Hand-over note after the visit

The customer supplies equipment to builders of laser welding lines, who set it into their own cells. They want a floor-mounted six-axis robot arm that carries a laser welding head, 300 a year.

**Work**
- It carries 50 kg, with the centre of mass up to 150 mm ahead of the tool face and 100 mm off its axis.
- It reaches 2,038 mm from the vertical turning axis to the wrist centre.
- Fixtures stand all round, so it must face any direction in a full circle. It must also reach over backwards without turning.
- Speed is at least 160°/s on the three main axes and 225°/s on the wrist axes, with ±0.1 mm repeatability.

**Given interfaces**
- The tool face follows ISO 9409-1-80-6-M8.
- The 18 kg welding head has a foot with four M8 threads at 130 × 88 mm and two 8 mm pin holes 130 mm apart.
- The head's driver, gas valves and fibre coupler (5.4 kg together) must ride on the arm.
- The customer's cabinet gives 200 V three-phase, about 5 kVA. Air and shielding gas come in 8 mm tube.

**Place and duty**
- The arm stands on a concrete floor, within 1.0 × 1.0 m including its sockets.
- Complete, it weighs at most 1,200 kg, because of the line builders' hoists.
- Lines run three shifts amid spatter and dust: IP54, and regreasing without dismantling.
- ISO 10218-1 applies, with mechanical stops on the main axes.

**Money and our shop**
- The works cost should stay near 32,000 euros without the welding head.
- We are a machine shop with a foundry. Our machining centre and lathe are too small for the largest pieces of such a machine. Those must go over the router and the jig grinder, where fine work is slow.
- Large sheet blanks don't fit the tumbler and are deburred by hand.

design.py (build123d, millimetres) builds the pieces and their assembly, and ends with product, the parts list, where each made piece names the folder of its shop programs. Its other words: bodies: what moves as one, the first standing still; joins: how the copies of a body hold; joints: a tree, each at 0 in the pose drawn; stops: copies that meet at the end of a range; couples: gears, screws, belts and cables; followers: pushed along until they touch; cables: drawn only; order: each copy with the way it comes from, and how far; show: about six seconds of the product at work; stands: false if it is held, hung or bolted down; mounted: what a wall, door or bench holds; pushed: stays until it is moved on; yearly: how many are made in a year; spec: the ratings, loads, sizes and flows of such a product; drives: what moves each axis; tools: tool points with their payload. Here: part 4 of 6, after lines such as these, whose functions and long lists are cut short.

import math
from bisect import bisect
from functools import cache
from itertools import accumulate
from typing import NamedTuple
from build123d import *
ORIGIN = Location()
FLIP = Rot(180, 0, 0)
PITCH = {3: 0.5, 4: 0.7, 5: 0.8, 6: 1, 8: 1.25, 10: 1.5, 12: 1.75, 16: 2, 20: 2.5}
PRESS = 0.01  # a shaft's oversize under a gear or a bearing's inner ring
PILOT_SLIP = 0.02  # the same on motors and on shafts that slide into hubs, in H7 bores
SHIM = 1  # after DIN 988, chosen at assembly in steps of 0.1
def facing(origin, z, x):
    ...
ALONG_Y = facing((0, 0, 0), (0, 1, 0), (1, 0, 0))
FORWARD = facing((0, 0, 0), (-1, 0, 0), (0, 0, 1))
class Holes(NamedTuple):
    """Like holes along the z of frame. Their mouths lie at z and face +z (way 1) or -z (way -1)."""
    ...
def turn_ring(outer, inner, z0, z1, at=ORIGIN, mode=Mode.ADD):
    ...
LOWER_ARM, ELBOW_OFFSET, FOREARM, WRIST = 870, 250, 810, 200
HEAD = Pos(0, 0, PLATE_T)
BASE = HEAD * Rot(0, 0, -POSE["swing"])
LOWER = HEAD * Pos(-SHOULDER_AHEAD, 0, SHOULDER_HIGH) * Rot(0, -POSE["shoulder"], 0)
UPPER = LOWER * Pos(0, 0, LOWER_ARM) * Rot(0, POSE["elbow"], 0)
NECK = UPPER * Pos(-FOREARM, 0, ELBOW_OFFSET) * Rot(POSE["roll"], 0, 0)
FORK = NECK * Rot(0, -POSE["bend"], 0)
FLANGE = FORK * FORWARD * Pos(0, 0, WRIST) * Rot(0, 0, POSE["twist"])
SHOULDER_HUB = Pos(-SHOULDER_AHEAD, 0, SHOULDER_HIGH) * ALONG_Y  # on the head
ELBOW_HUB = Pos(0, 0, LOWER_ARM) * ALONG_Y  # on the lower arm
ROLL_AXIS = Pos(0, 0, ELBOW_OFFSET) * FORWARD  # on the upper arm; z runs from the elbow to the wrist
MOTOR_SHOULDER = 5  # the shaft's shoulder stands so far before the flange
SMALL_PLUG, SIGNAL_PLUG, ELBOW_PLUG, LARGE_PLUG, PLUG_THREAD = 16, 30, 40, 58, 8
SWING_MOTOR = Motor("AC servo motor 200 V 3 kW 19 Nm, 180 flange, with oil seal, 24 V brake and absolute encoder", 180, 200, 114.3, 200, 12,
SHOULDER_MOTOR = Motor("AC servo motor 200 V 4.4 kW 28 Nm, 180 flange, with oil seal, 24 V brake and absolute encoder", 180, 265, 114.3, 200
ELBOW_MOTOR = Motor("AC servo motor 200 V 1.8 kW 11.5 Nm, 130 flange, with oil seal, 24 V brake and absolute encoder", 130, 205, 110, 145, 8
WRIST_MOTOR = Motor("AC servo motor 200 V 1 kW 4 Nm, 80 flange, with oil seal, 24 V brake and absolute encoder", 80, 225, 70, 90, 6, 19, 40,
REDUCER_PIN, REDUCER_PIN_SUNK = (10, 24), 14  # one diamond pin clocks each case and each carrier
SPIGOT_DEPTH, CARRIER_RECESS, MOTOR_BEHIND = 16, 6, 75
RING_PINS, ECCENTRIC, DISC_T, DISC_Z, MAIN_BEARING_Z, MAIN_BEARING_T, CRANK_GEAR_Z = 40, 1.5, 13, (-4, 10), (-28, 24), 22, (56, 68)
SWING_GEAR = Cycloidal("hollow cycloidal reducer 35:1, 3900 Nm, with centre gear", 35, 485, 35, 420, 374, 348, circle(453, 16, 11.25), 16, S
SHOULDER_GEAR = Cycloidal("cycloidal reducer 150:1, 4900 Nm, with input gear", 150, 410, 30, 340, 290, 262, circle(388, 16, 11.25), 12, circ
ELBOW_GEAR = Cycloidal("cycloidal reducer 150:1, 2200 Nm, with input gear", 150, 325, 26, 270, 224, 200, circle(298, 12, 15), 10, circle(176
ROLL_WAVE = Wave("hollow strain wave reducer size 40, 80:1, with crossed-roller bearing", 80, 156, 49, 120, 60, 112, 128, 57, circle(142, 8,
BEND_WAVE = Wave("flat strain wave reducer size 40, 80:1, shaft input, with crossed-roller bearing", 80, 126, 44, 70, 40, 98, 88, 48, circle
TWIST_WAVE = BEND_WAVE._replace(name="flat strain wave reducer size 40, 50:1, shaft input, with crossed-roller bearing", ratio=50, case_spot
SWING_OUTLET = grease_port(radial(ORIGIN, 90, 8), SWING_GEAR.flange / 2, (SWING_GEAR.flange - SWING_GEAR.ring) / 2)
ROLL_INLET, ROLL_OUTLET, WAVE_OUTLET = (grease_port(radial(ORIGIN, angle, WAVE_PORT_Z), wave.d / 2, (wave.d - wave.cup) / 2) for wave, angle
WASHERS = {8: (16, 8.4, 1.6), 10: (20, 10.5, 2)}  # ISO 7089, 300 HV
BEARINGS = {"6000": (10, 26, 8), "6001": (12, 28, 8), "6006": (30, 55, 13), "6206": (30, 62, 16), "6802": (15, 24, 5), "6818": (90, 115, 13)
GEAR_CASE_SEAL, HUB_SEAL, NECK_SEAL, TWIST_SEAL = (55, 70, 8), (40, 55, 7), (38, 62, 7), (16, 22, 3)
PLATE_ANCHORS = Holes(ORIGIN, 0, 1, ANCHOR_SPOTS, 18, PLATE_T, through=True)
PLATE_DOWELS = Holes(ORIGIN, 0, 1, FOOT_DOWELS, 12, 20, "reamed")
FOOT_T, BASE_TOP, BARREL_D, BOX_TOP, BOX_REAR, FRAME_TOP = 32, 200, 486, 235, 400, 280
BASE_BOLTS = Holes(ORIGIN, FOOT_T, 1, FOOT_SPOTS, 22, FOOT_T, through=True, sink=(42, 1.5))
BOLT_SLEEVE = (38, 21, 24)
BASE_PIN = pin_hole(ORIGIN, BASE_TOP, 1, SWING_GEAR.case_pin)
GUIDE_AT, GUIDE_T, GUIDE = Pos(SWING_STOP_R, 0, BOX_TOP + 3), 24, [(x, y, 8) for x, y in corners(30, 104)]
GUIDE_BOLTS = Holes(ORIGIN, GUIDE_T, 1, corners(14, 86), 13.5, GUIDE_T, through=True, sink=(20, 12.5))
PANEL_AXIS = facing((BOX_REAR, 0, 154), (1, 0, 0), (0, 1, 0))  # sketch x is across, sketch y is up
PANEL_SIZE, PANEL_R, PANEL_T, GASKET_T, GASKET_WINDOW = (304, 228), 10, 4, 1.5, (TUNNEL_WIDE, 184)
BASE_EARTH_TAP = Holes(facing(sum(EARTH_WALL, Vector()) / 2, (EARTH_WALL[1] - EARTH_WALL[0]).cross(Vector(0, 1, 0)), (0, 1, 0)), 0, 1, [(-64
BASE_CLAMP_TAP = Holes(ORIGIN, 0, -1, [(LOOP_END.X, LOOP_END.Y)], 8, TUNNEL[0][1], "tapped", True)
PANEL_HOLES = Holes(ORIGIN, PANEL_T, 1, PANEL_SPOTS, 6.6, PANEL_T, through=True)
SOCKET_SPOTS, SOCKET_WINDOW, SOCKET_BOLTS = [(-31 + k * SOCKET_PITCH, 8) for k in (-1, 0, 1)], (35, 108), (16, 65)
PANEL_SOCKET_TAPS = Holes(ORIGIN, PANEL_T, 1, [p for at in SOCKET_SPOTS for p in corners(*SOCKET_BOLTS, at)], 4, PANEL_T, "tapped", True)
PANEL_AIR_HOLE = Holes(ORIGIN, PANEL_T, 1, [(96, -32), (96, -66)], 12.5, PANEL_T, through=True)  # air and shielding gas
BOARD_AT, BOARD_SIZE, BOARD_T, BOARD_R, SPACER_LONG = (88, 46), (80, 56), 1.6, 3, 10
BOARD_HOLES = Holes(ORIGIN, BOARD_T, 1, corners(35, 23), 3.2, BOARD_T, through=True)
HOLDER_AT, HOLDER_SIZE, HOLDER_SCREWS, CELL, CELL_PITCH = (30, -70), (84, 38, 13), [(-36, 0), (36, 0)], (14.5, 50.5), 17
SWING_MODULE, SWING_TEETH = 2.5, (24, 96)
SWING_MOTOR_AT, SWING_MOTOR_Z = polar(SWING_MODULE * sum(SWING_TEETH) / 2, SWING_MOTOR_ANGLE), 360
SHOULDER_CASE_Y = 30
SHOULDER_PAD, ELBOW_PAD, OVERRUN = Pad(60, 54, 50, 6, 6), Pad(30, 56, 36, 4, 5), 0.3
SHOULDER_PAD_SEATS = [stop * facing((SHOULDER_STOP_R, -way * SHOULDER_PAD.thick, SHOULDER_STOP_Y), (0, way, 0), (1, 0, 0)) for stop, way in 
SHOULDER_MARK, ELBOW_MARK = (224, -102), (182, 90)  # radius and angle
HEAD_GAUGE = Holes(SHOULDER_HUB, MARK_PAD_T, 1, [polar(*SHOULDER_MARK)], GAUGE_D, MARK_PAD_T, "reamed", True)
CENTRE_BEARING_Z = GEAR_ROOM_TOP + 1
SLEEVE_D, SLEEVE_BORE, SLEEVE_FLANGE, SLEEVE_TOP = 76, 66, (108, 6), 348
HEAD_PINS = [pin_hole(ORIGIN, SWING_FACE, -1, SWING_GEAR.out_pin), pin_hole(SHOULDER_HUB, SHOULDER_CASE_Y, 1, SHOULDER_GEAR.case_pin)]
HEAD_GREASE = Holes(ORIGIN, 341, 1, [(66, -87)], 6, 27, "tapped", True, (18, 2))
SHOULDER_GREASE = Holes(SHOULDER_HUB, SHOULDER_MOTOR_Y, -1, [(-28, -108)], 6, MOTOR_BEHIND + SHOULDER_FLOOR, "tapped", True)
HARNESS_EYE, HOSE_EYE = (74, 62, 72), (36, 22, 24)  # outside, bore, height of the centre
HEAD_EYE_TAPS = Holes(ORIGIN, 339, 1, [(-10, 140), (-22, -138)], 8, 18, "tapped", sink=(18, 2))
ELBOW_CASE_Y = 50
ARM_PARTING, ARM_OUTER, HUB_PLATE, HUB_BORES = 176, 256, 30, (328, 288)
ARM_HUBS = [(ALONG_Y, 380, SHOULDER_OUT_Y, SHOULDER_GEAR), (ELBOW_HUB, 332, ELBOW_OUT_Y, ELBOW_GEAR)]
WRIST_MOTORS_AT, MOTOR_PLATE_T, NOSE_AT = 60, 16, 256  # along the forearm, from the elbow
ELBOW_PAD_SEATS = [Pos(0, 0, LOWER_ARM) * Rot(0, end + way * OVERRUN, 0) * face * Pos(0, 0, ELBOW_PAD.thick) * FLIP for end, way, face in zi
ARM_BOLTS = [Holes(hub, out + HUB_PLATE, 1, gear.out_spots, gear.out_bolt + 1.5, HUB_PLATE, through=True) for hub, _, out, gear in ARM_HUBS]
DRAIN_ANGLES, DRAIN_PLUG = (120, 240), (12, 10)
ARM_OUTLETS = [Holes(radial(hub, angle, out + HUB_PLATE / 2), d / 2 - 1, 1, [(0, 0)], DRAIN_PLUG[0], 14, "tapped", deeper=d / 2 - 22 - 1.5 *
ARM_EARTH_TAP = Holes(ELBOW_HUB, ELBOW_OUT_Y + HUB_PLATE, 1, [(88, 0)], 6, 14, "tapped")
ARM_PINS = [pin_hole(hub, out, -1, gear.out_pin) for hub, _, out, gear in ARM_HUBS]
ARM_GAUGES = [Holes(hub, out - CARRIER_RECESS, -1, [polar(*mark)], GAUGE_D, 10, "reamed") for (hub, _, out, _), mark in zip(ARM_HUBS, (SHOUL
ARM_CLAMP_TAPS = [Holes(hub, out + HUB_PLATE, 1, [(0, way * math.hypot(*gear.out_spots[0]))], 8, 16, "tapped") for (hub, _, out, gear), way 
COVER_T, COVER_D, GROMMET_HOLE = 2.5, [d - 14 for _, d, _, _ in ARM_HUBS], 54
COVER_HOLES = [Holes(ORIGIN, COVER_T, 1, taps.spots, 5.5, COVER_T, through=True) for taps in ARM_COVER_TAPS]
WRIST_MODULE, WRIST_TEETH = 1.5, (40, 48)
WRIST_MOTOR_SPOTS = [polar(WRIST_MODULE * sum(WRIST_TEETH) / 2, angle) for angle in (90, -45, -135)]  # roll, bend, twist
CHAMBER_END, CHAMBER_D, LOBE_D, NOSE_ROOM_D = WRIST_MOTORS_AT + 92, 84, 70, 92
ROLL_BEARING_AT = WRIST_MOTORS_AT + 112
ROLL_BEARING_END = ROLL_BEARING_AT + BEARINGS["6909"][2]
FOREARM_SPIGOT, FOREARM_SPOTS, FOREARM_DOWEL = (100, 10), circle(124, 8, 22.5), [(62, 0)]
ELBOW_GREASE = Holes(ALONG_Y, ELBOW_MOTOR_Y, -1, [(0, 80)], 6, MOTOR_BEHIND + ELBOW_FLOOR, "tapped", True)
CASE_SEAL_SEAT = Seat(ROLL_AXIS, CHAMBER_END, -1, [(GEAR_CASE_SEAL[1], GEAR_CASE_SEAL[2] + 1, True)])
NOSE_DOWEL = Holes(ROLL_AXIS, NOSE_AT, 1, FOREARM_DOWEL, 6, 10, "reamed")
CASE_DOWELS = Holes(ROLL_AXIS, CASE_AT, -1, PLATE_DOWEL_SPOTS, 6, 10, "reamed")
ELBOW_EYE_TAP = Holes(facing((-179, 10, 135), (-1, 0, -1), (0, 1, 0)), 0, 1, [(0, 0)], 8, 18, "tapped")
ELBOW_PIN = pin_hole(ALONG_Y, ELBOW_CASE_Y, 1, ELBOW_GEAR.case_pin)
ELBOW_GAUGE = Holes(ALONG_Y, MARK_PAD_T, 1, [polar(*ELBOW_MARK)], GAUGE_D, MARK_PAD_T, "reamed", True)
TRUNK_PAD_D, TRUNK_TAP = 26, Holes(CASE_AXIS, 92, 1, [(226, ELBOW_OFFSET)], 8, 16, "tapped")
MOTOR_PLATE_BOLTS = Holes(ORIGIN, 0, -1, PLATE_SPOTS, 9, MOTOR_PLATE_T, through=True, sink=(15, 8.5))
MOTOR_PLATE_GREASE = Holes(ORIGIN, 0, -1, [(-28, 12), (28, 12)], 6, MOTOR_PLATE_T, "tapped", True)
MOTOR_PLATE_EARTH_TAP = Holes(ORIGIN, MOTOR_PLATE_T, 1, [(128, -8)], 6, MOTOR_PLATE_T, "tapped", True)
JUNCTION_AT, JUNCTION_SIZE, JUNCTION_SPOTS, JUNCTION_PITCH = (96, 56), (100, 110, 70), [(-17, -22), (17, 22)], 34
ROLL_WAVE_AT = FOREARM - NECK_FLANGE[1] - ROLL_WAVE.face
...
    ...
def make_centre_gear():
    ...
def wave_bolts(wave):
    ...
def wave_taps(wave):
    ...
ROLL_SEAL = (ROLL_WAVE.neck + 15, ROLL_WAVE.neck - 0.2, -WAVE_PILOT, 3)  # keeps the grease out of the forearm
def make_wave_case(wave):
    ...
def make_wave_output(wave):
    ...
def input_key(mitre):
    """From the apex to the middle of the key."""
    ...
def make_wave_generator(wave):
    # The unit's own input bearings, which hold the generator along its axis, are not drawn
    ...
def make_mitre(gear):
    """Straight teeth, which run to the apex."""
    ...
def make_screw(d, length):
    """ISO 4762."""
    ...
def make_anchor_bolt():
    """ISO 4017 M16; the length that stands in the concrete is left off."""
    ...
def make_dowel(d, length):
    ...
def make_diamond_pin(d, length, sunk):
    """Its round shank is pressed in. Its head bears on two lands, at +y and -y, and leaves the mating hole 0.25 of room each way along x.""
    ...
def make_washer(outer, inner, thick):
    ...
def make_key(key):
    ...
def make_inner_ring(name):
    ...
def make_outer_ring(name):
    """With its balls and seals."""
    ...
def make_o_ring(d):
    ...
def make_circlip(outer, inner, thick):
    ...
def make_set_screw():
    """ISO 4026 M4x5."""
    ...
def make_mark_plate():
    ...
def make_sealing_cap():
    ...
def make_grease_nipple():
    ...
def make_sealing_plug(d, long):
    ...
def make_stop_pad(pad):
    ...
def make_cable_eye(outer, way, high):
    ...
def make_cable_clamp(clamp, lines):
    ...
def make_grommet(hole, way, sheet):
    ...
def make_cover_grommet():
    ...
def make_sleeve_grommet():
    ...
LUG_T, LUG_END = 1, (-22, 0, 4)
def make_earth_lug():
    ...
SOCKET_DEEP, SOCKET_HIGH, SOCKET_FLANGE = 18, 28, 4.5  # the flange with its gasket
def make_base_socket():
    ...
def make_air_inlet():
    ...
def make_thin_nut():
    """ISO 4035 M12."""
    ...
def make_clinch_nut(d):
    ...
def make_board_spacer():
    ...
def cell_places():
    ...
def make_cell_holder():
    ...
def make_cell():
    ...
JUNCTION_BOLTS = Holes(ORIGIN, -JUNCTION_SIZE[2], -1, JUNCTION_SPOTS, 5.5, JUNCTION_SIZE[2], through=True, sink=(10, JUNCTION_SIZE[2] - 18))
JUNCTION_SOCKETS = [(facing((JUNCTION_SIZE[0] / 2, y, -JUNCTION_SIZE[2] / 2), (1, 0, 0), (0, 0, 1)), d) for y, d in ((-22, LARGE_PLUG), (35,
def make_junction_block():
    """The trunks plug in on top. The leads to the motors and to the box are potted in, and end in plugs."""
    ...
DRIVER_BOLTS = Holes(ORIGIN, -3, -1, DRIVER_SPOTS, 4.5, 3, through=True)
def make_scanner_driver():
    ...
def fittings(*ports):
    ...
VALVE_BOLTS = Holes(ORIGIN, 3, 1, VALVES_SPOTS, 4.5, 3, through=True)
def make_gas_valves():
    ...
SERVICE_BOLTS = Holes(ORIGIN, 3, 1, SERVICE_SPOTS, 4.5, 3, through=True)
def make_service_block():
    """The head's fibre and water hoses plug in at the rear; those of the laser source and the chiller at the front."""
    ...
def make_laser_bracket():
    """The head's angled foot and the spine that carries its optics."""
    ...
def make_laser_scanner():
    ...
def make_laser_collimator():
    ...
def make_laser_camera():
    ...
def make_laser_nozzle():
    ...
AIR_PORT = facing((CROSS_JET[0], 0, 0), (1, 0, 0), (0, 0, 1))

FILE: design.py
def make_cross_jet():
    with BuildPart() as jet:
        Box(*CROSS_JET, align=(Align.MIN, Align.CENTER, Align.CENTER))
        fittings(AIR_PORT)
        Box(24, 32, 1, mode=Mode.SUBTRACT)
        turn_ring(4, 0, -20, FITTING[1], AIR_PORT, Mode.SUBTRACT)
    return jet.part


def make_head_manifold():
    with BuildPart() as manifold:
        Box(*MANIFOLD_SIZE)
        fittings(*HEAD_PORTS.values(), *HEAD_FEEDS.values())
    return manifold.part


# ================================================================ where everything sits


def at(frame, *point):
    return [round(v, 4) for v in (frame * Pos(*point)).position]


def way(frame, *vector):
    return [round(v, 6) for v in (frame * Pos(*(vector or (0, 0, 1)))).position - frame.position]


def meshed(gear, teeth, mate, mate_teeth, contact):
    """Turns mate about its z until a gap meets gear's tooth at the pitch point; also gives its turns for one of gear."""
    here, there = ((f.inverse() * contact).position for f in (gear, mate))
    sense = math.copysign(1, Vector(way(gear, -here.Y, here.X, 0)).dot(Vector(way(mate, -there.Y, there.X, 0))))
    ahead = 0.5 - math.degrees(math.atan2(here.Y, here.X)) * teeth / 360
    return mate * Rot(0, 0, math.degrees(math.atan2(there.Y, there.X)) + sense * ahead * 360 / mate_teeth), sense * teeth / mate_teeth


def between(spot, teeth):
    """The pitch point of a pinion at spot and a gear at the origin."""
    return Pos(*(v * teeth[1] / sum(teeth) for v in spot))


SWING_CASE, SWING_CARRIER = BASE * Pos(0, 0, BASE_TOP), HEAD * Pos(0, 0, BASE_TOP)
SHOULDER_CASE, SHOULDER_CARRIER = HEAD * SHOULDER_HUB * Pos(0, 0, SHOULDER_CASE_Y), LOWER * ALONG_Y * Pos(0, 0, SHOULDER_CASE_Y)
ELBOW_CASE, ELBOW_CARRIER = UPPER * ALONG_Y * Pos(0, 0, ELBOW_CASE_Y), LOWER * ELBOW_HUB * Pos(0, 0, ELBOW_CASE_Y)

SWING_STATOR = HEAD * Pos(*SWING_MOTOR_AT, SWING_MOTOR_Z) * FLIP
SHOULDER_STATOR = SHOULDER_CASE * Pos(0, 0, -MOTOR_BEHIND) * Rot(0, 0, 90)
ELBOW_STATOR = ELBOW_CASE * Pos(0, 0, -MOTOR_BEHIND)
SWING_ROTOR, SWING_STEP = meshed(SWING_CARRIER, SWING_TEETH[1], SWING_STATOR, SWING_TEETH[0], HEAD * between(SWING_MOTOR_AT, SWING_TEETH))

SHAFTS = UPPER * ROLL_AXIS
MOTOR_PLATE_PLACE = SHAFTS * Pos(0, 0, WRIST_MOTORS_AT)
WRIST_STATORS = [MOTOR_PLATE_PLACE * Pos(*spot) * Rot(0, 0, spin) for spot, spin in zip(WRIST_MOTOR_SPOTS, (0, 0, 180))]
WRIST_ROTORS, (WRIST_STEP, *_) = zip(*[meshed(SHAFTS, WRIST_TEETH[1], stator, WRIST_TEETH[0], SHAFTS * between(spot, WRIST_TEETH)) for stator, spot in zip(WRIST_STATORS, WRIST_MOTOR_SPOTS)])
ROLL_CASE = SHAFTS * Pos(0, 0, ROLL_WAVE_AT)
ROLL_OUTPUT = NECK * FORWARD * Pos(0, 0, ROLL_WAVE_AT - FOREARM)
SHAFT_MITRES = SHAFTS * Pos(0, 0, FOREARM) * FLIP
BEND_CONE, TWIST_CONE = (gear.module * gear.teeth / 2 for gear in (BEND_MITRE, TWIST_MITRE))
BEND_INPUT, BEND_STEP = meshed(SHAFT_MITRES, BEND_MITRE.teeth, NECK * ALONG_Y, BEND_MITRE.teeth, NECK * Pos(BEND_CONE, BEND_CONE, 0))
BEND_CASE, BEND_OUTPUT = (link * ALONG_Y * Pos(0, 0, BEND_WAVE_AT) * Rot(0, 0, -90) for link in (NECK, FORK))
CARTRIDGES = [NECK * SIDE, FORK * SIDE * Pos(CROSS_AT, 0)]
FIRST_CROSS, FIRST_STEP = meshed(SHAFT_MITRES, TWIST_MITRE.teeth, CARTRIDGES[0], TWIST_MITRE.teeth, NECK * Pos(TWIST_CONE, -TWIST_CONE, 0))
SECOND_CROSS, SECOND_STEP = meshed(FIRST_CROSS, TRANSFER_TEETH, CARTRIDGES[1], TRANSFER_TEETH, FORK * SIDE * Pos(CROSS_AT / 2, 0))
TWIST_INPUT, TWIST_STEP = meshed(SECOND_CROSS, TWIST_MITRE.teeth, FORK * FORWARD * Pos(0, 0, CROSS_AT), TWIST_MITRE.teeth, FORK * Pos(-CROSS_AT - TWIST_CONE, -TWIST_CONE, 0))
CROSSES = [FIRST_CROSS, SECOND_CROSS]
MITRES = [(BEND_MITRE, SHAFT_MITRES), (BEND_MITRE, BEND_INPUT), *[(TWIST_MITRE, place) for place in (SHAFT_MITRES, *CROSSES, TWIST_INPUT)]]
MITRE_FITS = [PRESS, -PILOT_SLIP, PRESS, PRESS, PRESS, -PILOT_SLIP]
SET_SCREWS = [place * gear.set_screw * Pos(0, 0, (gear.bore + fit - gear.hub) / 2 + SET_SCREW_LONG) for (gear, place), fit in zip(MITRES, MITRE_FITS)]
TWIST_CASE, TWIST_OUTPUT = FORK * FORWARD * Pos(0, 0, TWIST_WAVE_AT), FLANGE * Pos(0, 0, TWIST_WAVE_AT - WRIST)

PANEL = BASE * PANEL_AXIS * Pos(0, 0, GASKET_T)
BOARD = PANEL * Pos(*BOARD_AT, -SPACER_LONG) * Rot(0, 0, 90) * FLIP
HOLDER = PANEL * Pos(*HOLDER_AT) * FLIP
STOP_GUIDE = BASE * GUIDE_AT
COVERS = [LOWER * hub * Pos(0, 0, ARM_OUTER) for hub, *_ in ARM_HUBS]
COVER_GROMMETS = [COVERS[0] * Pos(0, 0, COVER_T) * FLIP, COVERS[1]]
FOREARM_PLACE = SHAFTS * Pos(0, 0, NOSE_AT)
CHEEK_PLACE, GEAR_COVER_PLACE, TOOL_PLACE = FORK * ALONG_Y * Pos(0, 0, BRIDGE_FACE), FORK * SIDE * Pos(0, 0, CHEEK_RIM), FLANGE * Pos(0, 0, -TOOL_T)
JUNCTION = MOTOR_PLATE_PLACE * Pos(*JUNCTION_AT)
DRIVER, MAST = UPPER * DRIVER_ON_BOX, MOTOR_PLATE_PLACE * MAST_ON_PLATE
VALVES = UPPER * FORWARD * Pos(*VALVES_AT, -BOX_X[0])
SERVICE = UPPER * Pos(*SERVICE_AT, BOX_ROOF)
LASER = FLANGE * Pos(0, 0, ADAPTER_T)
OPTICS = LASER * OPTIC
COLLIMATOR, CAMERA = OPTICS * Pos(0, 0, SCANNER[2] / 2), OPTICS * Pos(CAMERA_X, 0, SCANNER[2] / 2 + 2)
NOZZLE = OPTICS * Pos(-SCANNER[0] / 2, 0, BEAM_AT) * FORWARD
JET, MANIFOLD = NOZZLE * Pos(CROSS_JET_AT), OPTICS * Pos(MANIFOLD_AT)
EYES = [*[HEAD * seat * Rot(0, 0, 90) for seat in HEAD_EYE_TAPS.seats()], UPPER * ELBOW_EYE_TAP.seats()[0]]
BASE_HOLD = BASE * Pos(*BASE_CLAMP_TAP.spots[0], BASE_CLAMP_TAP.depth) * Rot(0, 0, -90)
EARTH_LUGS = [BASE * BASE_EARTH_TAP.seats()[0], LOWER * ARM_EARTH_TAP.seats()[0], MOTOR_PLATE_PLACE * MOTOR_PLATE_EARTH_TAP.seats()[0] * Rot(0, 0, -90)]
ARM_CLAMPS = [LOWER * taps.seats()[0] for taps in ARM_CLAMP_TAPS]
TRUNK_HOLD, MAST_HOLD = UPPER * TRUNK_TAP.seats()[0] * Rot(0, 0, 180), MAST * MAST_TAP.seats()[0] * Rot(0, 0, -90)
REDUCER_PINS = [(BASE, BASE_PIN), *[(HEAD, pin) for pin in HEAD_PINS], *[(LOWER, pin) for pin in ARM_PINS], (UPPER, ELBOW_PIN), (FOREARM_PLACE, FOREARM_WAVE_PIN), (NECK, NECK_PIN)]
MARK_PLATES = [
    link * holes.frame * Pos(*holes.spots[0], z) * Rot(0, 0, angle) * FLIP
    for link, holes, z, (_, angle) in ((HEAD, HEAD_GAUGE, 0, SHOULDER_MARK), (LOWER, ARM_GAUGES[0], ARM_GAUGES[0].z, SHOULDER_MARK), (LOWER, ARM_GAUGES[1], ARM_GAUGES[1].z, ELBOW_MARK), (UPPER, ELBOW_GAUGE, 0, ELBOW_MARK))
]
# Inlet and outlet in turn: swing, spur gears, transfer gears, roll, the neck's mitres with the bend, the last mitres with the twist.
GREASE_PORTS = [
    (HEAD, HEAD_GREASE), (SWING_CASE, SWING_OUTLET), (MOTOR_PLATE_PLACE, MOTOR_PLATE_GREASE), (GEAR_COVER_PLACE, GEAR_COVER_GREASE),
    (ROLL_CASE, ROLL_INLET), (ROLL_CASE, ROLL_OUTLET), (NECK, NECK_INLET), (BEND_CASE, WAVE_OUTLET), (FORK, BODY_INLET), (TWIST_CASE, WAVE_OUTLET),
]
NIPPLES, GREASE_PLUGS = ([frame * seat for frame, holes in GREASE_PORTS for seat in holes.seats()][k::2] for k in (0, 1))
NIPPLES += [HEAD * SHOULDER_GREASE.seats()[0], UPPER * ELBOW_GREASE.seats()[0]]  # these two reducers drain through the lower arm
HANGING = [Vector(x, -190, z) for x, z in ((-1457, 1321), (-1312, 1403), (-1206, 1547), (-1138, 1744), (-1100, 1941), (-1052, 2160))]  # the middle of the bundle from the head to the mast
BUNDLE = [facing(b, along := (b - a).normalized() + (c - b).normalized(), (along.Z, 0, -along.X)) for a, b, c in zip(HANGING, HANGING[1:], HANGING[2:])]
BOX_GROMMETS = [UPPER * place for holes in BOX_GLAND_HOLES for place in holes.places(-BOX_T)]

# Each plug is turned on its socket so that the lead leaves the way it has to go.
STATORS = [(SWING_STATOR, SWING_MOTOR), (SHOULDER_STATOR, SHOULDER_MOTOR), (ELBOW_STATOR, ELBOW_MOTOR), *[(stator, WRIST_MOTOR) for stator in WRIST_STATORS]]
POWER_PLUGS = [stator * motor.socket("power") * Rot(0, 0, spin) for (stator, motor), spin in zip(STATORS, (90, 90, 90, 180, 180, 180))]
ENCODER_PLUGS = [stator * motor.socket("encoder") * Rot(0, 0, spin) for (stator, motor), spin in zip(STATORS, (-90, 90, 90, 180, 180, 180))]
TRUNK_PLUGS, DRIVER_PLUGS = [JUNCTION * socket for socket, _ in JUNCTION_SOCKETS], [DRIVER * socket for socket in DRIVER_SOCKETS]


def screws(frame, holes, d, length, lift=0.0):
    return [frame * seat * make_screw(d, length) for seat in holes.seats(lift)]


def washers(frame, holes, d):
    return [frame * seat * make_washer(*WASHERS[d]) for seat in holes.seats()]


def motor_screws(stator, motor, length):
    return screws(stator, Holes(ORIGIN, -motor.flange, -1, motor.bolts(), motor.bolt, 0), motor.bolt, length)


def dowel(frame, holes, length):
    """In the first of two holes."""
    return frame * holes.places(-holes.depth)[0] * make_dowel(holes.d, length)


def diamond_pin(frame, holes, length):
    """In the last hole, relieved toward what centres the joint: the dowel in the first, or else the spigot."""
    place, centre = holes.places(-holes.depth)[-1], holes.spots[0] if holes.spots[1:] else (0, 0)
    toward = (place.inverse() * holes.frame * Pos(*centre)).position
    return frame * place * Rot(0, 0, math.degrees(math.atan2(toward.Y, toward.X))) * make_diamond_pin(holes.d, length, holes.depth)


def keys(frame, seats):
    return [frame * key.place(d, z) * make_key(key) for key, d, z in seats]


def up(z):
    return Pos(0, 0, z)


if __name__ == "__main__":
    swing_disc, shoulder_disc, elbow_disc = (make_reducer_disc(gear) for gear in (SWING_GEAR, SHOULDER_GEAR, ELBOW_GEAR))
    swing_crank, shoulder_crank, elbow_crank = (make_reducer_crank(gear) for gear in (SWING_GEAR, SHOULDER_GEAR, ELBOW_GEAR))
    wrist_frame, wrist_rotor = make_motor_frame(WRIST_MOTOR), make_motor_rotor(WRIST_MOTOR)
    bend_mitre, twist_mitre, transfer_gear = make_mitre(BEND_MITRE), make_mitre(TWIST_MITRE), make_transfer_gear()
    cartridge, cross_shaft, anchor_bolt, small_plug, large_plug = make_cartridge(), make_cross_shaft(), make_anchor_bolt(), make_plug(SMALL_PLUG), make_plug(LARGE_PLUG)
    pinion_ends = [rotor * up(MOTOR_SHOULDER + gear.blank.length) for rotor, gear in zip(WRIST_ROTORS, (ROLL_PINION, BEND_PINION, TWIST_PINION))]
    swing_pinion_end = SWING_ROTOR * up(MOTOR_SHOULDER + WASHER_SEAT_AT)
    cross_bearings = [place * up(z) for place in CARTRIDGES for z in (CARTRIDGE_AT, OUTER_BEARING_AT)]
    assembly = Compound(children=[
        BASE * make_floor_plate(),  # Floor plate-1
        *[BASE * seat * anchor_bolt for seat in PLATE_ANCHORS.seats()],  # Anchor bolt
        BASE * make_base(),  # Base-1
        dowel(BASE, PLATE_DOWELS, 40),  # Base dowel-1
        diamond_pin(BASE, PLATE_DOWELS, 40),  # Base diamond pin-1
        *[BASE * seat * make_washer(*BOLT_SLEEVE) for seat in BASE_BOLTS.seats()],  # Base bolt sleeve
        *screws(BASE, BASE_BOLTS, 20, 80, BOLT_SLEEVE[2]),  # Base bolt
        BASE * PANEL_AXIS * make_panel_gasket(),  # Panel gasket-1
        PANEL * make_connector_panel(),  # Connector panel-1
        *screws(PANEL, PANEL_HOLES, 6, 16),  # Panel screw
        *[PANEL * Pos(*spot, PANEL_T) * make_base_socket() for spot in SOCKET_SPOTS[:2]],  # Base socket
        PANEL * Pos(*SOCKET_SPOTS[2], PANEL_T) * make_base_socket(),  # Signal socket-1
        *screws(PANEL, PANEL_SOCKET_TAPS, 4, 8, SOCKET_FLANGE),  # Socket screw
        *[PANEL * seat * make_air_inlet() for seat in PANEL_AIR_HOLE.seats()],  # Air inlet
        *[PANEL * seat * FLIP * make_thin_nut() for seat in PANEL_AIR_HOLE.seats(-PANEL_T)],  # Air inlet nut
        *[BOARD * Pos(x, y, -SPACER_LONG) * make_board_spacer() for x, y in BOARD_HOLES.spots],  # Board spacer
        BOARD * make_battery_board(),  # Battery board-1
        *screws(BOARD, BOARD_HOLES, 3, 6),  # Board screw
        HOLDER * make_cell_holder(),  # Cell holder-1
        *[HOLDER * Pos(x, y, 2) * make_screw(3, 6) for x, y in HOLDER_SCREWS],  # Holder screw
        *[HOLDER * place * make_cell() for place in cell_places()],  # Encoder cell
        STOP_GUIDE * make_stop_guide(),  # Stop guide-1
        STOP_GUIDE * make_stop_pin(),  # Stop pin-1
        *screws(STOP_GUIDE, GUIDE_BOLTS, 12, 35),  # Stop guide screw
        *[diamond_pin(frame, holes._replace(depth=REDUCER_PIN_SUNK), REDUCER_PIN[1]) for frame, holes in REDUCER_PINS],  # Reducer dowel
        SWING_CASE * make_reducer_case(SWING_GEAR),  # Swing reducer case-1
        *[SWING_CASE * up(z) * make_reducer_bearing(SWING_GEAR) for z in MAIN_BEARING_Z],  # Swing main bearing
        SWING_CASE * make_reducer_seal(SWING_GEAR),  # Swing lip seal-1
        SWING_CASE * make_tail_seal(),  # Swing tail seal-1
        SWING_CARRIER * make_reducer_carrier(SWING_GEAR),  # Swing carrier-1
        *[SWING_CARRIER * place * swing_disc for place in disc_places()],  # Swing cycloid disc
        *[SWING_CARRIER * place * swing_crank for place in SWING_GEAR.cranks()],  # Swing crank
        SWING_CARRIER * make_centre_gear(),  # Centre gear-1
        SWING_CASE * up(-SPIGOT_DEPTH / 2) * make_o_ring(SWING_GEAR.spigot),  # Swing O-ring-1
        *screws(SWING_CASE, case_bolts(SWING_GEAR), 16, 60),  # Swing case screw
        *screws(SWING_CARRIER, carrier_bolts(SWING_GEAR), 16, 130),  # Swing carrier screw
        HEAD * up(SLEEVE_AT) * make_cable_sleeve(),  # Cable sleeve-1
        *[HEAD * up(SLEEVE_AT + z) * make_o_ring(SLEEVE_D) for z in SLEEVE_RINGS],  # Sleeve O-ring
        *screws(HEAD * up(SLEEVE_AT), SLEEVE_BOLTS, 5, 16),  # Sleeve screw
        HEAD * up(SLEEVE_TOP) * make_sleeve_grommet(),  # Sleeve grommet-1
        HEAD * up(CENTRE_BEARING_Z) * make_inner_ring("6818"),  # Centre bearing inner-1
        HEAD * up(CENTRE_BEARING_Z) * make_outer_ring("6818"),  # Centre bearing outer-1
        HEAD * make_turning_head(),  # Turning head-1
        SWING_STATOR * make_motor_frame(SWING_MOTOR),  # Swing motor frame-1
        SWING_STATOR * make_motor_stator(SWING_MOTOR),  # Swing motor stator-1
        *[SWING_STATOR * place * make_motor_bearing(SWING_MOTOR) for place in motor_bearing_places(SWING_MOTOR)],  # Swing motor bearing
        SWING_STATOR * make_motor_seal(SWING_MOTOR),  # Swing motor oil seal-1
        SWING_STATOR * make_motor_brake(SWING_MOTOR),  # Swing motor brake-1
        SWING_STATOR * make_motor_encoder(SWING_MOTOR),  # Swing motor encoder-1
        SWING_ROTOR * make_motor_rotor(SWING_MOTOR),  # Swing motor rotor-1
        *motor_screws(SWING_STATOR, SWING_MOTOR, 35),  # Swing motor screw
        SWING_ROTOR * up(MOTOR_SHOULDER) * make_swing_pinion(),  # Swing pinion-1
        swing_pinion_end * make_washer(*LARGE_WASHER),  # Swing pinion washer-1
        swing_pinion_end * up(LARGE_WASHER[2]) * make_screw(8, 35),  # Swing pinion screw-1
        SHOULDER_CASE * make_reducer_case(SHOULDER_GEAR),  # Shoulder reducer case-1
        *[SHOULDER_CASE * up(z) * make_reducer_bearing(SHOULDER_GEAR) for z in MAIN_BEARING_Z],  # Shoulder main bearing
        SHOULDER_CASE * make_reducer_seal(SHOULDER_GEAR),  # Shoulder lip seal-1
        SHOULDER_CARRIER * make_reducer_carrier(SHOULDER_GEAR),  # Shoulder carrier-1
        *[SHOULDER_CARRIER * place * shoulder_disc for place in disc_places()],  # Shoulder cycloid disc
        *[SHOULDER_CARRIER * place * shoulder_crank for place in SHOULDER_GEAR.cranks()],  # Shoulder crank
        SHOULDER_STATOR * make_input_gear(SHOULDER_GEAR, SHOULDER_MOTOR),  # Shoulder input gear-1
        SHOULDER_CASE * up(-SPIGOT_DEPTH / 2) * make_o_ring(SHOULDER_GEAR.spigot),  # Shoulder O-ring-1
        *screws(SHOULDER_CASE, case_bolts(SHOULDER_GEAR), 12, 50),  # Shoulder case screw
        SHOULDER_STATOR * make_motor_frame(SHOULDER_MOTOR),  # Shoulder motor frame-1
        SHOULDER_STATOR * make_motor_stator(SHOULDER_MOTOR),  # Shoulder motor stator-1
        *[SHOULDER_STATOR * place * make_motor_bearing(SHOULDER_MOTOR) for place in motor_bearing_places(SHOULDER_MOTOR)],  # Shoulder motor bearing
        SHOULDER_STATOR * make_motor_seal(SHOULDER_MOTOR),  # Shoulder motor oil seal-1
        SHOULDER_STATOR * make_motor_brake(SHOULDER_MOTOR),  # Shoulder motor brake-1
        SHOULDER_STATOR * make_motor_encoder(SHOULDER_MOTOR),  # Shoulder motor encoder-1
        SHOULDER_STATOR * make_motor_rotor(SHOULDER_MOTOR),  # Shoulder motor rotor-1
        *motor_screws(SHOULDER_STATOR, SHOULDER_MOTOR, 35),  # Shoulder motor screw
        *[stator * up(motor.reach + INPUT_SCREW_SEAT) * make_screw(8, 30) for stator, motor in STATORS[1:3]],  # Input gear screw
        LOWER * make_lower_arm(),  # Lower arm-1
        *screws(LOWER, ARM_BOLTS[0], 16, 55),  # Shoulder carrier screw
        *screws(LOWER, ARM_BOLTS[1], 12, 50),  # Elbow carrier screw
        COVERS[0] * make_shoulder_cover(),  # Shoulder cover-1
        COVERS[1] * make_elbow_cover(),  # Elbow cover-1
        *[screw for cover, holes in zip(COVERS, COVER_HOLES) for screw in screws(cover, holes, 5, 10)],  # Cover screw
        *[place * make_cover_grommet() for place in COVER_GROMMETS],  # Cover grommet
        *[place * make_cable_clamp(ARM_CLAMP, ARM_LINES.values()) for place in ARM_CLAMPS],  # Harness clamp
        *[HEAD * seat * make_stop_pad(SHOULDER_PAD) for seat in SHOULDER_PAD_SEATS],  # Shoulder stop pad
        *[screw for seat in SHOULDER_PAD_SEATS for screw in screws(HEAD * seat, SHOULDER_PAD.bolts, 6, 16)],  # Shoulder pad screw
        *[LOWER * seat * make_stop_pad(ELBOW_PAD) for seat in ELBOW_PAD_SEATS],  # Elbow stop pad
        *[screw for seat in ELBOW_PAD_SEATS for screw in screws(LOWER * seat, ELBOW_PAD.bolts, 5, 12)],  # Elbow pad screw
        *[LOWER * holes.seats(-1)[0] * make_sealing_plug(*DRAIN_PLUG) for holes in ARM_OUTLETS],  # Drain plug
        ELBOW_CASE * make_reducer_case(ELBOW_GEAR),  # Elbow reducer case-1
        *[ELBOW_CASE * up(z) * make_reducer_bearing(ELBOW_GEAR) for z in MAIN_BEARING_Z],  # Elbow main bearing
        ELBOW_CASE * make_reducer_seal(ELBOW_GEAR),  # Elbow lip seal-1
        ELBOW_CARRIER * make_reducer_carrier(ELBOW_GEAR),  # Elbow carrier-1
        *[ELBOW_CARRIER * place * elbow_disc for place in disc_places()],  # Elbow cycloid disc
        *[ELBOW_CARRIER * place * elbow_crank for place in ELBOW_GEAR.cranks()],  # Elbow crank
        ELBOW_STATOR * make_input_gear(ELBOW_GEAR, ELBOW_MOTOR),  # Elbow input gear-1
        ELBOW_CASE * up(-SPIGOT_DEPTH / 2) * make_o_ring(ELBOW_GEAR.spigot),  # Elbow O-ring-1
        *screws(ELBOW_CASE, case_bolts(ELBOW_GEAR), 10, 45),  # Elbow case screw
        ELBOW_STATOR * make_motor_frame(ELBOW_MOTOR),  # Elbow motor frame-1
        ELBOW_STATOR * make_motor_stator(ELBOW_MOTOR),  # Elbow motor stator-1
        *[ELBOW_STATOR * place * make_motor_bearing(ELBOW_MOTOR) for place in motor_bearing_places(ELBOW_MOTOR)],  # Elbow motor bearing
        ELBOW_STATOR * make_motor_seal(ELBOW_MOTOR),  # Elbow motor oil seal-1
        ELBOW_STATOR * make_motor_brake(ELBOW_MOTOR),  # Elbow motor brake-1
        ELBOW_STATOR * make_motor_encoder(ELBOW_MOTOR),  # Elbow motor encoder-1
        ELBOW_STATOR * make_motor_rotor(ELBOW_MOTOR),  # Elbow motor rotor-1
        *motor_screws(ELBOW_STATOR, ELBOW_MOTOR, 30),  # Elbow motor screw
        UPPER * make_elbow_housing(),  # Elbow housing-1
        MOTOR_PLATE_PLACE * make_motor_plate(),  # Motor plate-1
        dowel(UPPER, CASE_DOWELS, 18),  # Motor plate dowel-1
        diamond_pin(UPPER, CASE_DOWELS, 18),  # Motor plate diamond pin-1
        *screws(MOTOR_PLATE_PLACE, MOTOR_PLATE_BOLTS, 8, 25),  # Motor plate screw
        *[stator * wrist_frame for stator in WRIST_STATORS],  # Wrist motor frame
        *[stator * make_motor_stator(WRIST_MOTOR) for stator in WRIST_STATORS],  # Wrist motor stator
        *[stator * place * make_motor_bearing(WRIST_MOTOR) for stator in WRIST_STATORS for place in motor_bearing_places(WRIST_MOTOR)],  # Wrist motor bearing
        *[stator * make_motor_seal(WRIST_MOTOR) for stator in WRIST_STATORS],  # Wrist motor oil seal
        *[stator * make_motor_brake(WRIST_MOTOR) for stator in WRIST_STATORS],  # Wrist motor brake
        *[stator * make_motor_encoder(WRIST_MOTOR) for stator in WRIST_STATORS],  # Wrist motor encoder
        *[rotor * wrist_rotor for rotor in WRIST_ROTORS],  # Wrist motor rotor
        *[screw for stator in WRIST_STATORS for screw in motor_screws(stator, WRIST_MOTOR, 20)],  # Wrist motor screw
        WRIST_ROTORS[0] * up(MOTOR_SHOULDER) * make_roll_pinion(),  # Roll pinion-1
        WRIST_ROTORS[1] * up(MOTOR_SHOULDER) * make_bend_pinion(),  # Bend pinion-1
        WRIST_ROTORS[2] * up(MOTOR_SHOULDER) * make_twist_pinion(),  # Twist pinion-1
        *[end * make_washer(*SMALL_WASHER) for end in pinion_ends],  # Wrist pinion washer
        pinion_ends[0] * up(SMALL_WASHER[2]) * make_screw(6, 55),  # Roll pinion screw-1
        pinion_ends[1] * up(SMALL_WASHER[2]) * make_screw(6, 30),  # Bend pinion screw-1

        pinion_ends[2] * up(SMALL_WASHER[2]) * make_screw(6, 20),  # Twist pinion screw-1
        SHAFTS * up(ROLL_GEAR_AT) * make_roll_gear(),  # Roll gear-1
        SHAFTS * up(BEND_GEAR_AT) * make_bend_gear(),  # Bend gear-1
        SHAFTS * up(BEND_GEAR_AT) * make_circlip(*BEND_CIRCLIP),  # Bend circlip-1
        SHAFTS * up(TWIST_GEAR_AT) * make_twist_gear(),  # Twist gear-1
        SHAFTS * up(ROLL_TUBE_AT) * make_roll_tube(),  # Roll tube-1
        SHAFTS * up(BEND_TUBE_AT) * make_bend_tube(),  # Bend tube-1
        SHAFTS * up(TWIST_SHAFT_AT) * make_twist_shaft(),  # Twist shaft-1
        SHAFTS * up(BEND_SPINDLE_AT) * make_bend_spindle(),  # Bend spindle-1
        SHAFTS * up(TWIST_SPINDLE_AT) * make_twist_spindle(),  # Twist spindle-1
        SHAFTS * up(BEND_COUPLING_AT) * make_bend_coupling(),  # Bend coupling-1
        SHAFTS * up(TWIST_COUPLING_AT) * make_twist_coupling(),  # Twist coupling-1
        *keys(SHAFTS * up(ROLL_TUBE_AT), ROLL_TUBE_KEYS),  # Roll key
        *keys(SHAFTS * up(BEND_TUBE_AT), BEND_TUBE_KEYS),  # Bend key
        *keys(SHAFTS * up(TWIST_SHAFT_AT), TWIST_SHAFT_KEYS),  # Twist key
        *keys(SHAFTS * up(BEND_SPINDLE_AT), BEND_SPINDLE_KEYS),  # Bend spindle key
        *keys(SHAFTS * up(TWIST_SPINDLE_AT), TWIST_SPINDLE_KEYS),  # Twist spindle key
        SHAFTS * up(ROLL_BEARING_AT) * make_inner_ring("6909"),  # Roll tube bearing inner-1
        SHAFTS * up(ROLL_BEARING_AT) * make_outer_ring("6909"),  # Roll tube bearing outer-1
        SHAFTS * up(ROLL_BEARING_END + NOSE_CIRCLIP[2]) * make_circlip(*NOSE_CIRCLIP),  # Nose circlip-1
        SHAFTS * up(ROLL_SEAT_AT) * make_circlip(*ROLL_SNAP_RING),  # Roll snap ring-1
        SHAFTS * up(REAR_BEARING_AT) * make_circlip(*GEAR_CIRCLIP),  # Gear circlip-1
        SHAFTS * up(CHAMBER_END + CASE_SEAL_SEAT.bores[0][1]) * FLIP * make_shaft_seal(*GEAR_CASE_SEAL),  # Gear case seal-1
        *[place * make_shaft_seal(*HUB_SEAL) for place in (SHAFTS * up(ROLL_GEAR_AT + 1 + HUB_SEAL[2]) * FLIP, CARTRIDGES[0] * up(SUPPORT_SEAL_AT))],  # Hub seal
        *[SHAFTS * place * make_shaft_seal(*TWIST_SEAL) for place in (up(TWIST_SEAL_AT + TWIST_SEAL[2]) * FLIP, up(SPINDLE_SEAL_AT))],  # Twist seal
        SHAFTS * up(NECK_SEAL_AT) * make_shaft_seal(*NECK_SEAL),  # Neck seal-1
        SHAFTS * up(REAR_BEARING_AT) * make_inner_ring("6006"),  # Bend rear bearing inner-1
        SHAFTS * up(REAR_BEARING_AT) * make_outer_ring("6006"),  # Bend rear bearing outer-1
        *[SHAFTS * up(z) * make_inner_ring("6206") for z in (FRONT_BEARING_AT, BACK_BEARING_AT)],  # Bend front bearing inner
        *[SHAFTS * up(z) * make_outer_ring("6206") for z in (FRONT_BEARING_AT, BACK_BEARING_AT)],  # Bend front bearing outer
        SHAFTS * up(BACK_BEARING_AT - SHIM) * make_washer(*BEARING_SHIM),  # Bearing shim-1
        SHAFTS * up(BACK_BEARING_AT - SHIM) * make_circlip(*NECK_CIRCLIP),  # Neck circlip-1
        SHAFTS * up(BEND_SPINDLE_AT) * make_inner_ring("6802"),  # Twist spindle bearing inner-1
        SHAFTS * up(BEND_SPINDLE_AT) * make_outer_ring("6802"),  # Twist spindle bearing outer-1
        SHAFTS * up(TWIST_SHAFT_AT) * make_inner_ring("6001"),  # Twist rear bearing inner-1
        SHAFTS * up(TWIST_SHAFT_AT) * make_outer_ring("6001"),  # Twist rear bearing outer-1
        SHAFTS * up(TIP_AT) * make_inner_ring("6000"),  # Twist front bearing inner-1
        SHAFTS * up(TIP_AT) * make_outer_ring("6000"),  # Twist front bearing outer-1
        SHAFTS * up(TWIST_SPINDLE_AT + TIP_GROOVE[1] + TIP_CIRCLIP[2]) * make_circlip(*TIP_CIRCLIP),  # Tip circlip-1
        SHAFTS * up(FOREARM + CAP_GROOVE[1] + CAP_CIRCLIP[2]) * make_circlip(*CAP_CIRCLIP),  # Cap circlip-1
        SHAFTS * up(TIP_AT + 9.5) * make_sealing_cap(),  # Sealing cap-1
        SHAFTS * up(SPACER_AT) * make_bearing_spacer(),  # Bearing spacer-1
        FOREARM_PLACE * make_forearm(),  # Forearm-1
        FOREARM_PLACE * up(-FOREARM_SPIGOT[1] / 2) * make_o_ring(FOREARM_SPIGOT[0]),  # Forearm O-ring-1
        diamond_pin(UPPER, NOSE_DOWEL, 18),  # Forearm dowel-1
        *washers(FOREARM_PLACE, FOREARM_BOLTS, 8),  # Forearm washer
        *screws(FOREARM_PLACE, FOREARM_BOLTS, 8, 40, WASHERS[8][2]),  # Forearm screw
        ROLL_CASE * make_wave_case(ROLL_WAVE),  # Roll reducer case-1
        ROLL_OUTPUT * make_wave_output(ROLL_WAVE),  # Roll flexspline-1
        ROLL_CASE * make_wave_generator(ROLL_WAVE),  # Roll wave generator-1
        ROLL_CASE * make_lip_seal(*ROLL_SEAL),  # Roll lip seal-1
        *screws(ROLL_CASE, wave_bolts(ROLL_WAVE), 6, 55),  # Roll case screw
        NECK * make_wrist_neck(),  # Wrist neck-1
        *washers(NECK, NECK_BOLTS, 8),  # Neck washer
        *screws(NECK, NECK_BOLTS, 8, 30, WASHERS[8][2]),  # Neck screw
        *[place * bend_mitre for place in (SHAFT_MITRES, BEND_INPUT)],  # Bend mitre gear
        *[place * twist_mitre for place in (SHAFT_MITRES, *CROSSES, TWIST_INPUT)],  # Twist mitre gear
        *[place * make_set_screw() for place in SET_SCREWS],  # Mitre set screw
        *[place * up(gear.mounting) * make_washer(*BEND_SHIM) for gear, place in MITRES[:2]],  # Bend shim
        *[place * up(gear.mounting) * make_washer(*TWIST_SHIM) for gear, place in MITRES[2:]],  # Twist shim
        *keys(BEND_INPUT, [(TUBE_KEY, BEND_MITRE.bore, input_key(BEND_MITRE))]),  # Bend input key
        *keys(TWIST_INPUT, [(SMALL_KEY, TWIST_MITRE.bore, input_key(TWIST_MITRE))]),  # Twist input key
        BEND_CASE * make_wave_case(BEND_WAVE),  # Bend reducer case-1
        BEND_OUTPUT * make_wave_output(BEND_WAVE),  # Bend flexspline-1
        BEND_INPUT * up(BEND_WAVE_AT) * make_wave_generator(BEND_WAVE),  # Bend wave generator-1
        *screws(BEND_CASE, wave_bolts(BEND_WAVE), 5, 45),  # Bend case screw
        *[place * up(CARTRIDGE_AT) * cartridge for place in CARTRIDGES],  # Cartridge
        *[screw for place in CARTRIDGES for screw in screws(place * up(CARTRIDGE_AT), CARTRIDGE_BOLTS, 4, 14)],  # Cartridge screw
        *[place * up(CROSS_SHAFT_AT) * cross_shaft for place in CROSSES],  # Cross shaft
        *[key for place in CROSSES for key in keys(place * up(CROSS_SHAFT_AT), CROSS_SHAFT_KEYS)],  # Cross key
        *[place * make_inner_ring("6001") for place in cross_bearings],  # Cross bearing inner
        *[place * make_outer_ring("6001") for place in cross_bearings],  # Cross bearing outer
        *[place * up(OUTER_BEARING_AT + 8) * transfer_gear for place in CROSSES],  # Transfer gear
        *[place * up(CROSS_SHAFT_AT + CROSS_GROOVE[1] + CROSS_CIRCLIP[2]) * make_circlip(*CROSS_CIRCLIP) for place in CROSSES],  # Cross circlip
        CARTRIDGES[0] * up(CHEEK_FLOOR - 12) * make_inner_ring("6908"),  # Support bearing inner-1
        CARTRIDGES[0] * up(CHEEK_FLOOR - 12) * make_outer_ring("6908"),  # Support bearing outer-1
        FORK * make_wrist_body(),  # Wrist body-1
        CHEEK_PLACE * make_wrist_cheek(),  # Wrist cheek-1
        dowel(FORK, BODY_BRIDGE_DOWELS, 24),  # Cheek dowel-1
        diamond_pin(FORK, BODY_BRIDGE_DOWELS, 24),  # Cheek diamond pin-1
        *washers(CHEEK_PLACE, CHEEK_BOLTS, 8),  # Cheek washer
        *screws(CHEEK_PLACE, CHEEK_BOLTS, 8, 20, WASHERS[8][2]),  # Cheek screw
        *washers(CHEEK_PLACE, BRIDGE_BOLTS, 10),  # Bridge washer
        *screws(CHEEK_PLACE, BRIDGE_BOLTS, 10, 30, WASHERS[10][2]),  # Bridge screw
        GEAR_COVER_PLACE * make_gear_cover(),  # Gear cover-1
        *screws(GEAR_COVER_PLACE, GEAR_COVER_BOLTS, 5, 12),  # Gear cover screw
        TWIST_CASE * make_wave_case(TWIST_WAVE),  # Twist reducer case-1
        TWIST_OUTPUT * make_wave_output(TWIST_WAVE),  # Twist flexspline-1
        TWIST_INPUT * up(TWIST_WAVE_AT - CROSS_AT) * make_wave_generator(TWIST_WAVE),  # Twist wave generator-1
        *screws(TWIST_CASE, wave_bolts(TWIST_WAVE), 5, 45),  # Twist case screw
        TOOL_PLACE * make_tool_flange(),  # Tool flange-1
        *screws(TOOL_PLACE, TOOL_BOLTS, 6, 20),  # Tool flange screw
        diamond_pin(TOOL_PLACE, TOOL_PIN, 16),  # Tool dowel-1
        FLANGE * make_head_adapter(),  # Head adapter-1
        *screws(FLANGE, ADAPTER_BOLTS, 8, 20),  # Adapter screw
        *screws(FLANGE, ADAPTER_HEAD_BOLTS, 8, 30),  # Laser head screw
        dowel(FLANGE, ADAPTER_HEAD_PINS, 20),  # Laser head dowel-1
        diamond_pin(FLANGE, ADAPTER_HEAD_PINS, 20),  # Laser head diamond pin-1
        LASER * make_laser_bracket(),  # Laser head bracket-1
        OPTICS * make_laser_scanner(),  # Laser scanner-1
        COLLIMATOR * make_laser_collimator(),  # Laser collimator-1
        CAMERA * make_laser_camera(),  # Seam camera-1
        NOZZLE * make_laser_nozzle(),  # Laser nozzle-1
        JET * make_cross_jet(),  # Cross jet-1
        MANIFOLD * make_head_manifold(),  # Head manifold-1
        UPPER * make_box_shelf(),  # Box shelf-1
        UPPER * make_elbow_box(),  # Elbow box-1
        *[UPPER * Pos(x, BOX_FOOT_Y, SHELF_FOOT + SHELF_T) * make_box_foot() for x in STAY_X],  # Box foot
        *screws(UPPER, FOOT_BOLTS, 6, 20),  # Foot screw
        *screws(UPPER, STAY_BOLTS, 6, 12),  # Stay screw
        *washers(UPPER, SHELF_BOLTS, 8),  # Shelf washer
        *screws(UPPER, SHELF_BOLTS, 8, 25, WASHERS[8][2]),  # Shelf screw
        DRIVER * make_scanner_driver(),  # Scanner driver-1
        *screws(DRIVER, DRIVER_BOLTS, 4, 8),  # Driver screw
        *[place * make_driver_plug() for place in DRIVER_PLUGS],  # Driver plug
        UPPER * make_box_lid(),  # Box lid-1
        UPPER * Pos(0, LID_Y + BOX_T + FOAM_T, 0) * Location(Plane.XZ) * make_lid_gasket(),  # Lid gasket-1
        *[screw for holes in LID_HOLES for screw in screws(UPPER, holes, 4, 8)],  # Lid screw
        *screws(UPPER, LIP_NUTS, 4, 12, 12 - SHELF_T - LIP_GAP),  # Lip screw
        *[place * make_grommet(GLAND_HOLE, USER_LEAD, BOX_T) for place in BOX_GROMMETS[:2]],  # Rear grommet
        BOX_GROMMETS[2] * make_grommet(GLAND_HOLE, HEAD_LEAD, BOX_T),  # Lead grommet-1
        BOX_GROMMETS[3] * make_grommet(GLAND_HOLE, VALVE_CONDUIT, BOX_T),  # Conduit grommet-1
        *[UPPER * place * FLIP * make_clinch_nut(4) for holes in (*BOX_NUTS, LIP_NUTS) for place in holes.places(-holes.depth)],  # Clinch nut
        *[UPPER * place * FLIP * make_clinch_nut(6) for holes in LARGE_NUTS for place in holes.places(-holes.depth)],  # Large clinch nut
        SERVICE * make_service_block(),  # Service block-1
        *screws(SERVICE, SERVICE_BOLTS, 4, 8),  # Service screw
        VALVES * make_gas_valves(),  # Gas valves-1
        *screws(VALVES, VALVE_BOLTS, 4, 8),  # Valve screw
        JUNCTION * make_junction_block(),  # Junction block-1
        *screws(JUNCTION, JUNCTION_BOLTS, 5, 30),  # Junction screw
        *[place * large_plug for place in POWER_PLUGS[:2]],  # Main power plug
        POWER_PLUGS[2] * make_plug(ELBOW_PLUG),  # Elbow power plug-1
        TRUNK_PLUGS[0] * make_plug(LARGE_PLUG),  # Trunk plug-1
        TRUNK_PLUGS[1] * make_plug(SIGNAL_PLUG),  # Signal plug-1
        *[place * small_plug for place in POWER_PLUGS[3:]],  # Wrist power plug
        *[place * small_plug for place in ENCODER_PLUGS],  # Encoder plug
        *[place * make_cable_eye(*HARNESS_EYE) for place in EYES[:2]],  # Harness eye
        BASE_HOLD * make_cable_clamp(BASE_CLAMP, SLEEVE_LINES.values()),  # Base clamp-1
        EYES[2] * make_cable_eye(*HOSE_EYE),  # Hose eye-1
        TRUNK_HOLD * make_cable_clamp(TRUNK_CLAMP, TRUNK_LINES.values()),  # Trunk clamp-1
        MAST * make_hose_mast(),  # Hose mast-1
        *screws(MAST, MAST_BOLTS, 8, 40),  # Mast screw
        MAST_HOLD * make_cable_clamp(MAST_CLAMP, MAST_LINES.values()),  # Mast clamp-1
        *[place * make_mark_plate() for place in MARK_PLATES],  # Zero-mark plate
        *[place * make_grease_nipple() for place in NIPPLES],  # Grease nipple
        *[place * make_sealing_plug(6, 6) for place in GREASE_PLUGS],  # Grease plug
        *[place * make_earth_lug() for place in EARTH_LUGS],  # Earth lug
        *[place * up(LUG_T) * make_screw(6, 12) for place in EARTH_LUGS],  # Earth screw
    ])

# ================================================================ the product

BLUE, BLACK, STEEL, DARK_STEEL, PALE = "#1447a6 paint", "#141416 paint", "steel", "blackened steel", "#d9d8cc paint"


def n(name, *numbers):
    """Copies by their numbers; one negative number gives all up to it."""
    numbers = range(1, 1 - numbers[0]) if numbers and numbers[0] < 0 else numbers or (1,)
    return [f"{name}-{k}" for k in numbers]


def one(*names):
    return [f"{name}-1" for name in names]


def made(name, material, finish):
    return {name: {"folder": name.lower().replace(" ", "_"), "material": material, "finish": finish}}


def bought(name, sold_as, finish, grams=None, threads=(), material=None):
    return {name: {"bought": sold_as, "finish": finish, **{k: v for k, v in (("grams", grams), ("threads", list(threads)), ("material", material)) if v}}}


def thread(place, d, length, male=False, pitch=None):
    """From place into -z."""
    return {"male": male, "d": d, "pitch": pitch or PITCH[d], "from": at(place), "to": at(place, 0, 0, -length)}


def tapped(holes):
    return [thread(place, holes.d, holes.depth) for place in holes.places()]


def unit(prefix, sold_as, kg, parts):
    """The parts of one bought unit: (name, finish, share of its mass, threads)."""
    return {k: v for name, finish, share, *threads in parts for k, v in bought(f"{prefix} {name}".strip(), sold_as, finish, round(1000 * kg * share), *threads).items()}


def motor_pieces(prefix, motor):
    sockets = [thread(motor.socket(which) * up(PLUG_THREAD), d, PLUG_THREAD, True, 1) for which, d in (("power", motor.power_plug), ("encoder", SMALL_PLUG))]
    parts = [("frame", BLACK, 0.24, sockets), ("stator", "copper", 0.32), ("rotor", STEEL, 0.27, [thread(up(motor.reach), motor.end_screw, 20)]), ("brake", DARK_STEEL, 0.14), ("encoder", "#1d6b3a plastic", 0.012), ("bearing", STEEL, 0.004), ("oil seal", "black rubber", 0.001)]
    return unit(f"{prefix} motor", motor.name, motor.kg, parts)


def cycloidal_pieces(prefix, gear, inlet):
    taps = tapped(SLEEVE_TAPS if gear is SWING_GEAR else carrier_bolts(gear))
    parts = [("reducer case", BLUE, 0.4, tapped(SWING_OUTLET) if gear is SWING_GEAR else []), ("carrier", STEEL, 0.37, taps), ("cycloid disc", STEEL, 0.05), ("crank", STEEL, 0.017), ("main bearing", STEEL, 0.024), ("lip seal", "black rubber", 0.001)]
    return unit(prefix, gear.name, gear.kg, parts) | unit("", gear.name, gear.kg, [inlet])


def wave_pieces(prefix, wave):
    ports = tapped(ROLL_INLET) + tapped(ROLL_OUTLET) if wave is ROLL_WAVE else tapped(WAVE_OUTLET)
    return unit(prefix, wave.name, wave.kg, [("reducer case", BLUE, 0.42, ports), ("flexspline", BLUE if wave is ROLL_WAVE else STEEL, 0.37, tapped(wave_taps(wave))), ("wave generator", STEEL, 0.21)])


def mitre_piece(name, gear, grams):
    sold_as = f"mitre gear module {gear.module}, {gear.teeth} teeth, carburised, bore {gear.bore} with keyway"
    return bought(name, sold_as, STEEL, grams, [thread(gear.set_screw, 4, (gear.hub - gear.bore) / 2)])


def plug_piece(name, sold_as, finish, grams, d):
    return bought(name, sold_as, finish, grams, [thread(up(PLUG_THREAD), d, PLUG_THREAD, pitch=1)])


def bearing_pieces(name, size, grams=None):
    sold_as = f"ball bearing {size}-2RS, {' x '.join(map(str, BEARINGS[size]))}" if grams else f"BEARING {size}"
    return bought(f"{name} inner", sold_as, STEEL, grams and round(0.3 * grams)) | bought(f"{name} outer", sold_as, STEEL, grams and round(0.7 * grams))


# Class 12.9, zinc-flake coated, and set with thread locker; in and on aluminium they are tightened as class 8.8 (M8 16 kN, M10 27 kN).
# The liquid gasket on the faces of motors, carriers, wrist reducers,
# motor plate and gear cover, and under the screws that pass them, is not drawn
SCREWS = {
    "Base bolt": "M20x80", "Panel screw": "M6x16", "Socket screw": "M4x8", "Board screw": "M3x6", "Holder screw": "M3x6", "Swing case screw": "M16x60",
    "Swing carrier screw": "M16x130", "Sleeve screw": "M5x16", "Swing motor screw": "M12x35", "Swing pinion screw": "M8x35", "Shoulder case screw": "M12x50",
    "Shoulder motor screw": "M12x35", "Input gear screw": "M8x30", "Shoulder carrier screw": "M16x55", "Elbow carrier screw": "M12x50", "Cover screw": "M5x10",
    "Elbow case screw": "M10x45", "Elbow motor screw": "M8x30", "Motor plate screw": "M8x25", "Wrist motor screw": "M6x20", "Roll pinion screw": "M6x55",
    "Bend pinion screw": "M6x30", "Twist pinion screw": "M6x20", "Forearm screw": "M8x40", "Roll case screw": "M6x55", "Neck screw": "M8x30", "Bend case screw": "M5x45",
    "Cartridge screw": "M4x14", "Cheek screw": "M8x20", "Gear cover screw": "M5x12", "Twist case screw": "M5x45", "Tool flange screw": "M6x20", "Adapter screw": "M8x20",
    "Laser head screw": "M8x30", "Shelf screw": "M8x25", "Driver screw": "M4x8", "Valve screw": "M4x8", "Lid screw": "M4x8", "Lip screw": "M4x12", "Junction screw": "M5x30",
    "Service screw": "M4x8", "Earth screw": "M6x12", "Bridge screw": "M10x30", "Stop guide screw": "M12x35", "Mast screw": "M8x40", "Shoulder pad screw": "M6x16", "Elbow pad screw": "M5x12",
    "Foot screw": "M6x20", "Stay screw": "M6x12",
}
PAINTED_OVER = ("Swing case screw", "Shoulder case screw", "Elbow case screw", "Forearm screw", "Neck screw", "Cover screw", "Cheek screw", "Bridge screw", "Gear cover screw", "Stop guide screw")
# One round dowel or a spigot centres each joint, and a diamond pin clocks it.
PIN_PAIRS = {"Base": "12x40", "Motor plate": "6x18", "Cheek": "8x24", "Laser head": "8x20"}
DIAMOND_PINS = {f"{name} diamond pin": size for name, size in PIN_PAIRS.items()} | {"Forearm dowel": "6x18", "Tool dowel": "8x16", "Reducer dowel": "10x24"}
LASER_HEAD = "laser welding head 6 kW with wobble scanner, seam camera, cross jet and gas nozzle"

pieces = {
    **made("Floor plate", "mild steel S235", "#b9b5a3 paint"), **made("Base", "cast iron", BLUE), **made("Turning head", "ductile iron", BLUE), **made("Lower arm", "ductile iron", BLUE),
    **{k: v for name in ("Elbow housing", "Forearm", "Wrist neck", "Wrist body") for k, v in made(name, "aluminium A356", BLUE).items()},
    **{k: v for name in ("Motor plate", "Wrist cheek", "Gear cover") for k, v in made(name, "aluminium 6061-T6", BLUE).items()},
    **{k: v for name in ("Connector panel", "Shoulder cover", "Elbow cover") for k, v in made(name, "steel DC01", BLUE).items()},
    **{k: v for name in ("Roll tube", "Bend tube", "Twist shaft", "Cross shaft", "Bend spindle", "Twist spindle", "Bend coupling", "Twist coupling") for k, v in made(name, "alloy steel 42CrMo4", STEEL).items()},
    **{k: v for name in ("Cartridge", "Bearing spacer", "Cable sleeve", "Tool flange") for k, v in made(name, "steel C45", STEEL).items()},
    **{k: v for name in ("Swing pinion", "Roll pinion", "Bend pinion", "Twist pinion", "Roll gear", "Bend gear", "Twist gear", "Transfer gear") for k, v in made(name, "case-hardening steel 16MnCr5", STEEL).items()},
    **made("Head adapter", "aluminium 6061-T6", "aluminium"), **made("Box shelf", "aluminium 5052-H32", "aluminium"), **made("Elbow box", "steel DC01", PALE), **made("Box lid", "steel DC01", PALE),
    **made("Panel gasket", "rubber NBR", "black rubber"), **made("Battery board", "FR4", "green plastic"),
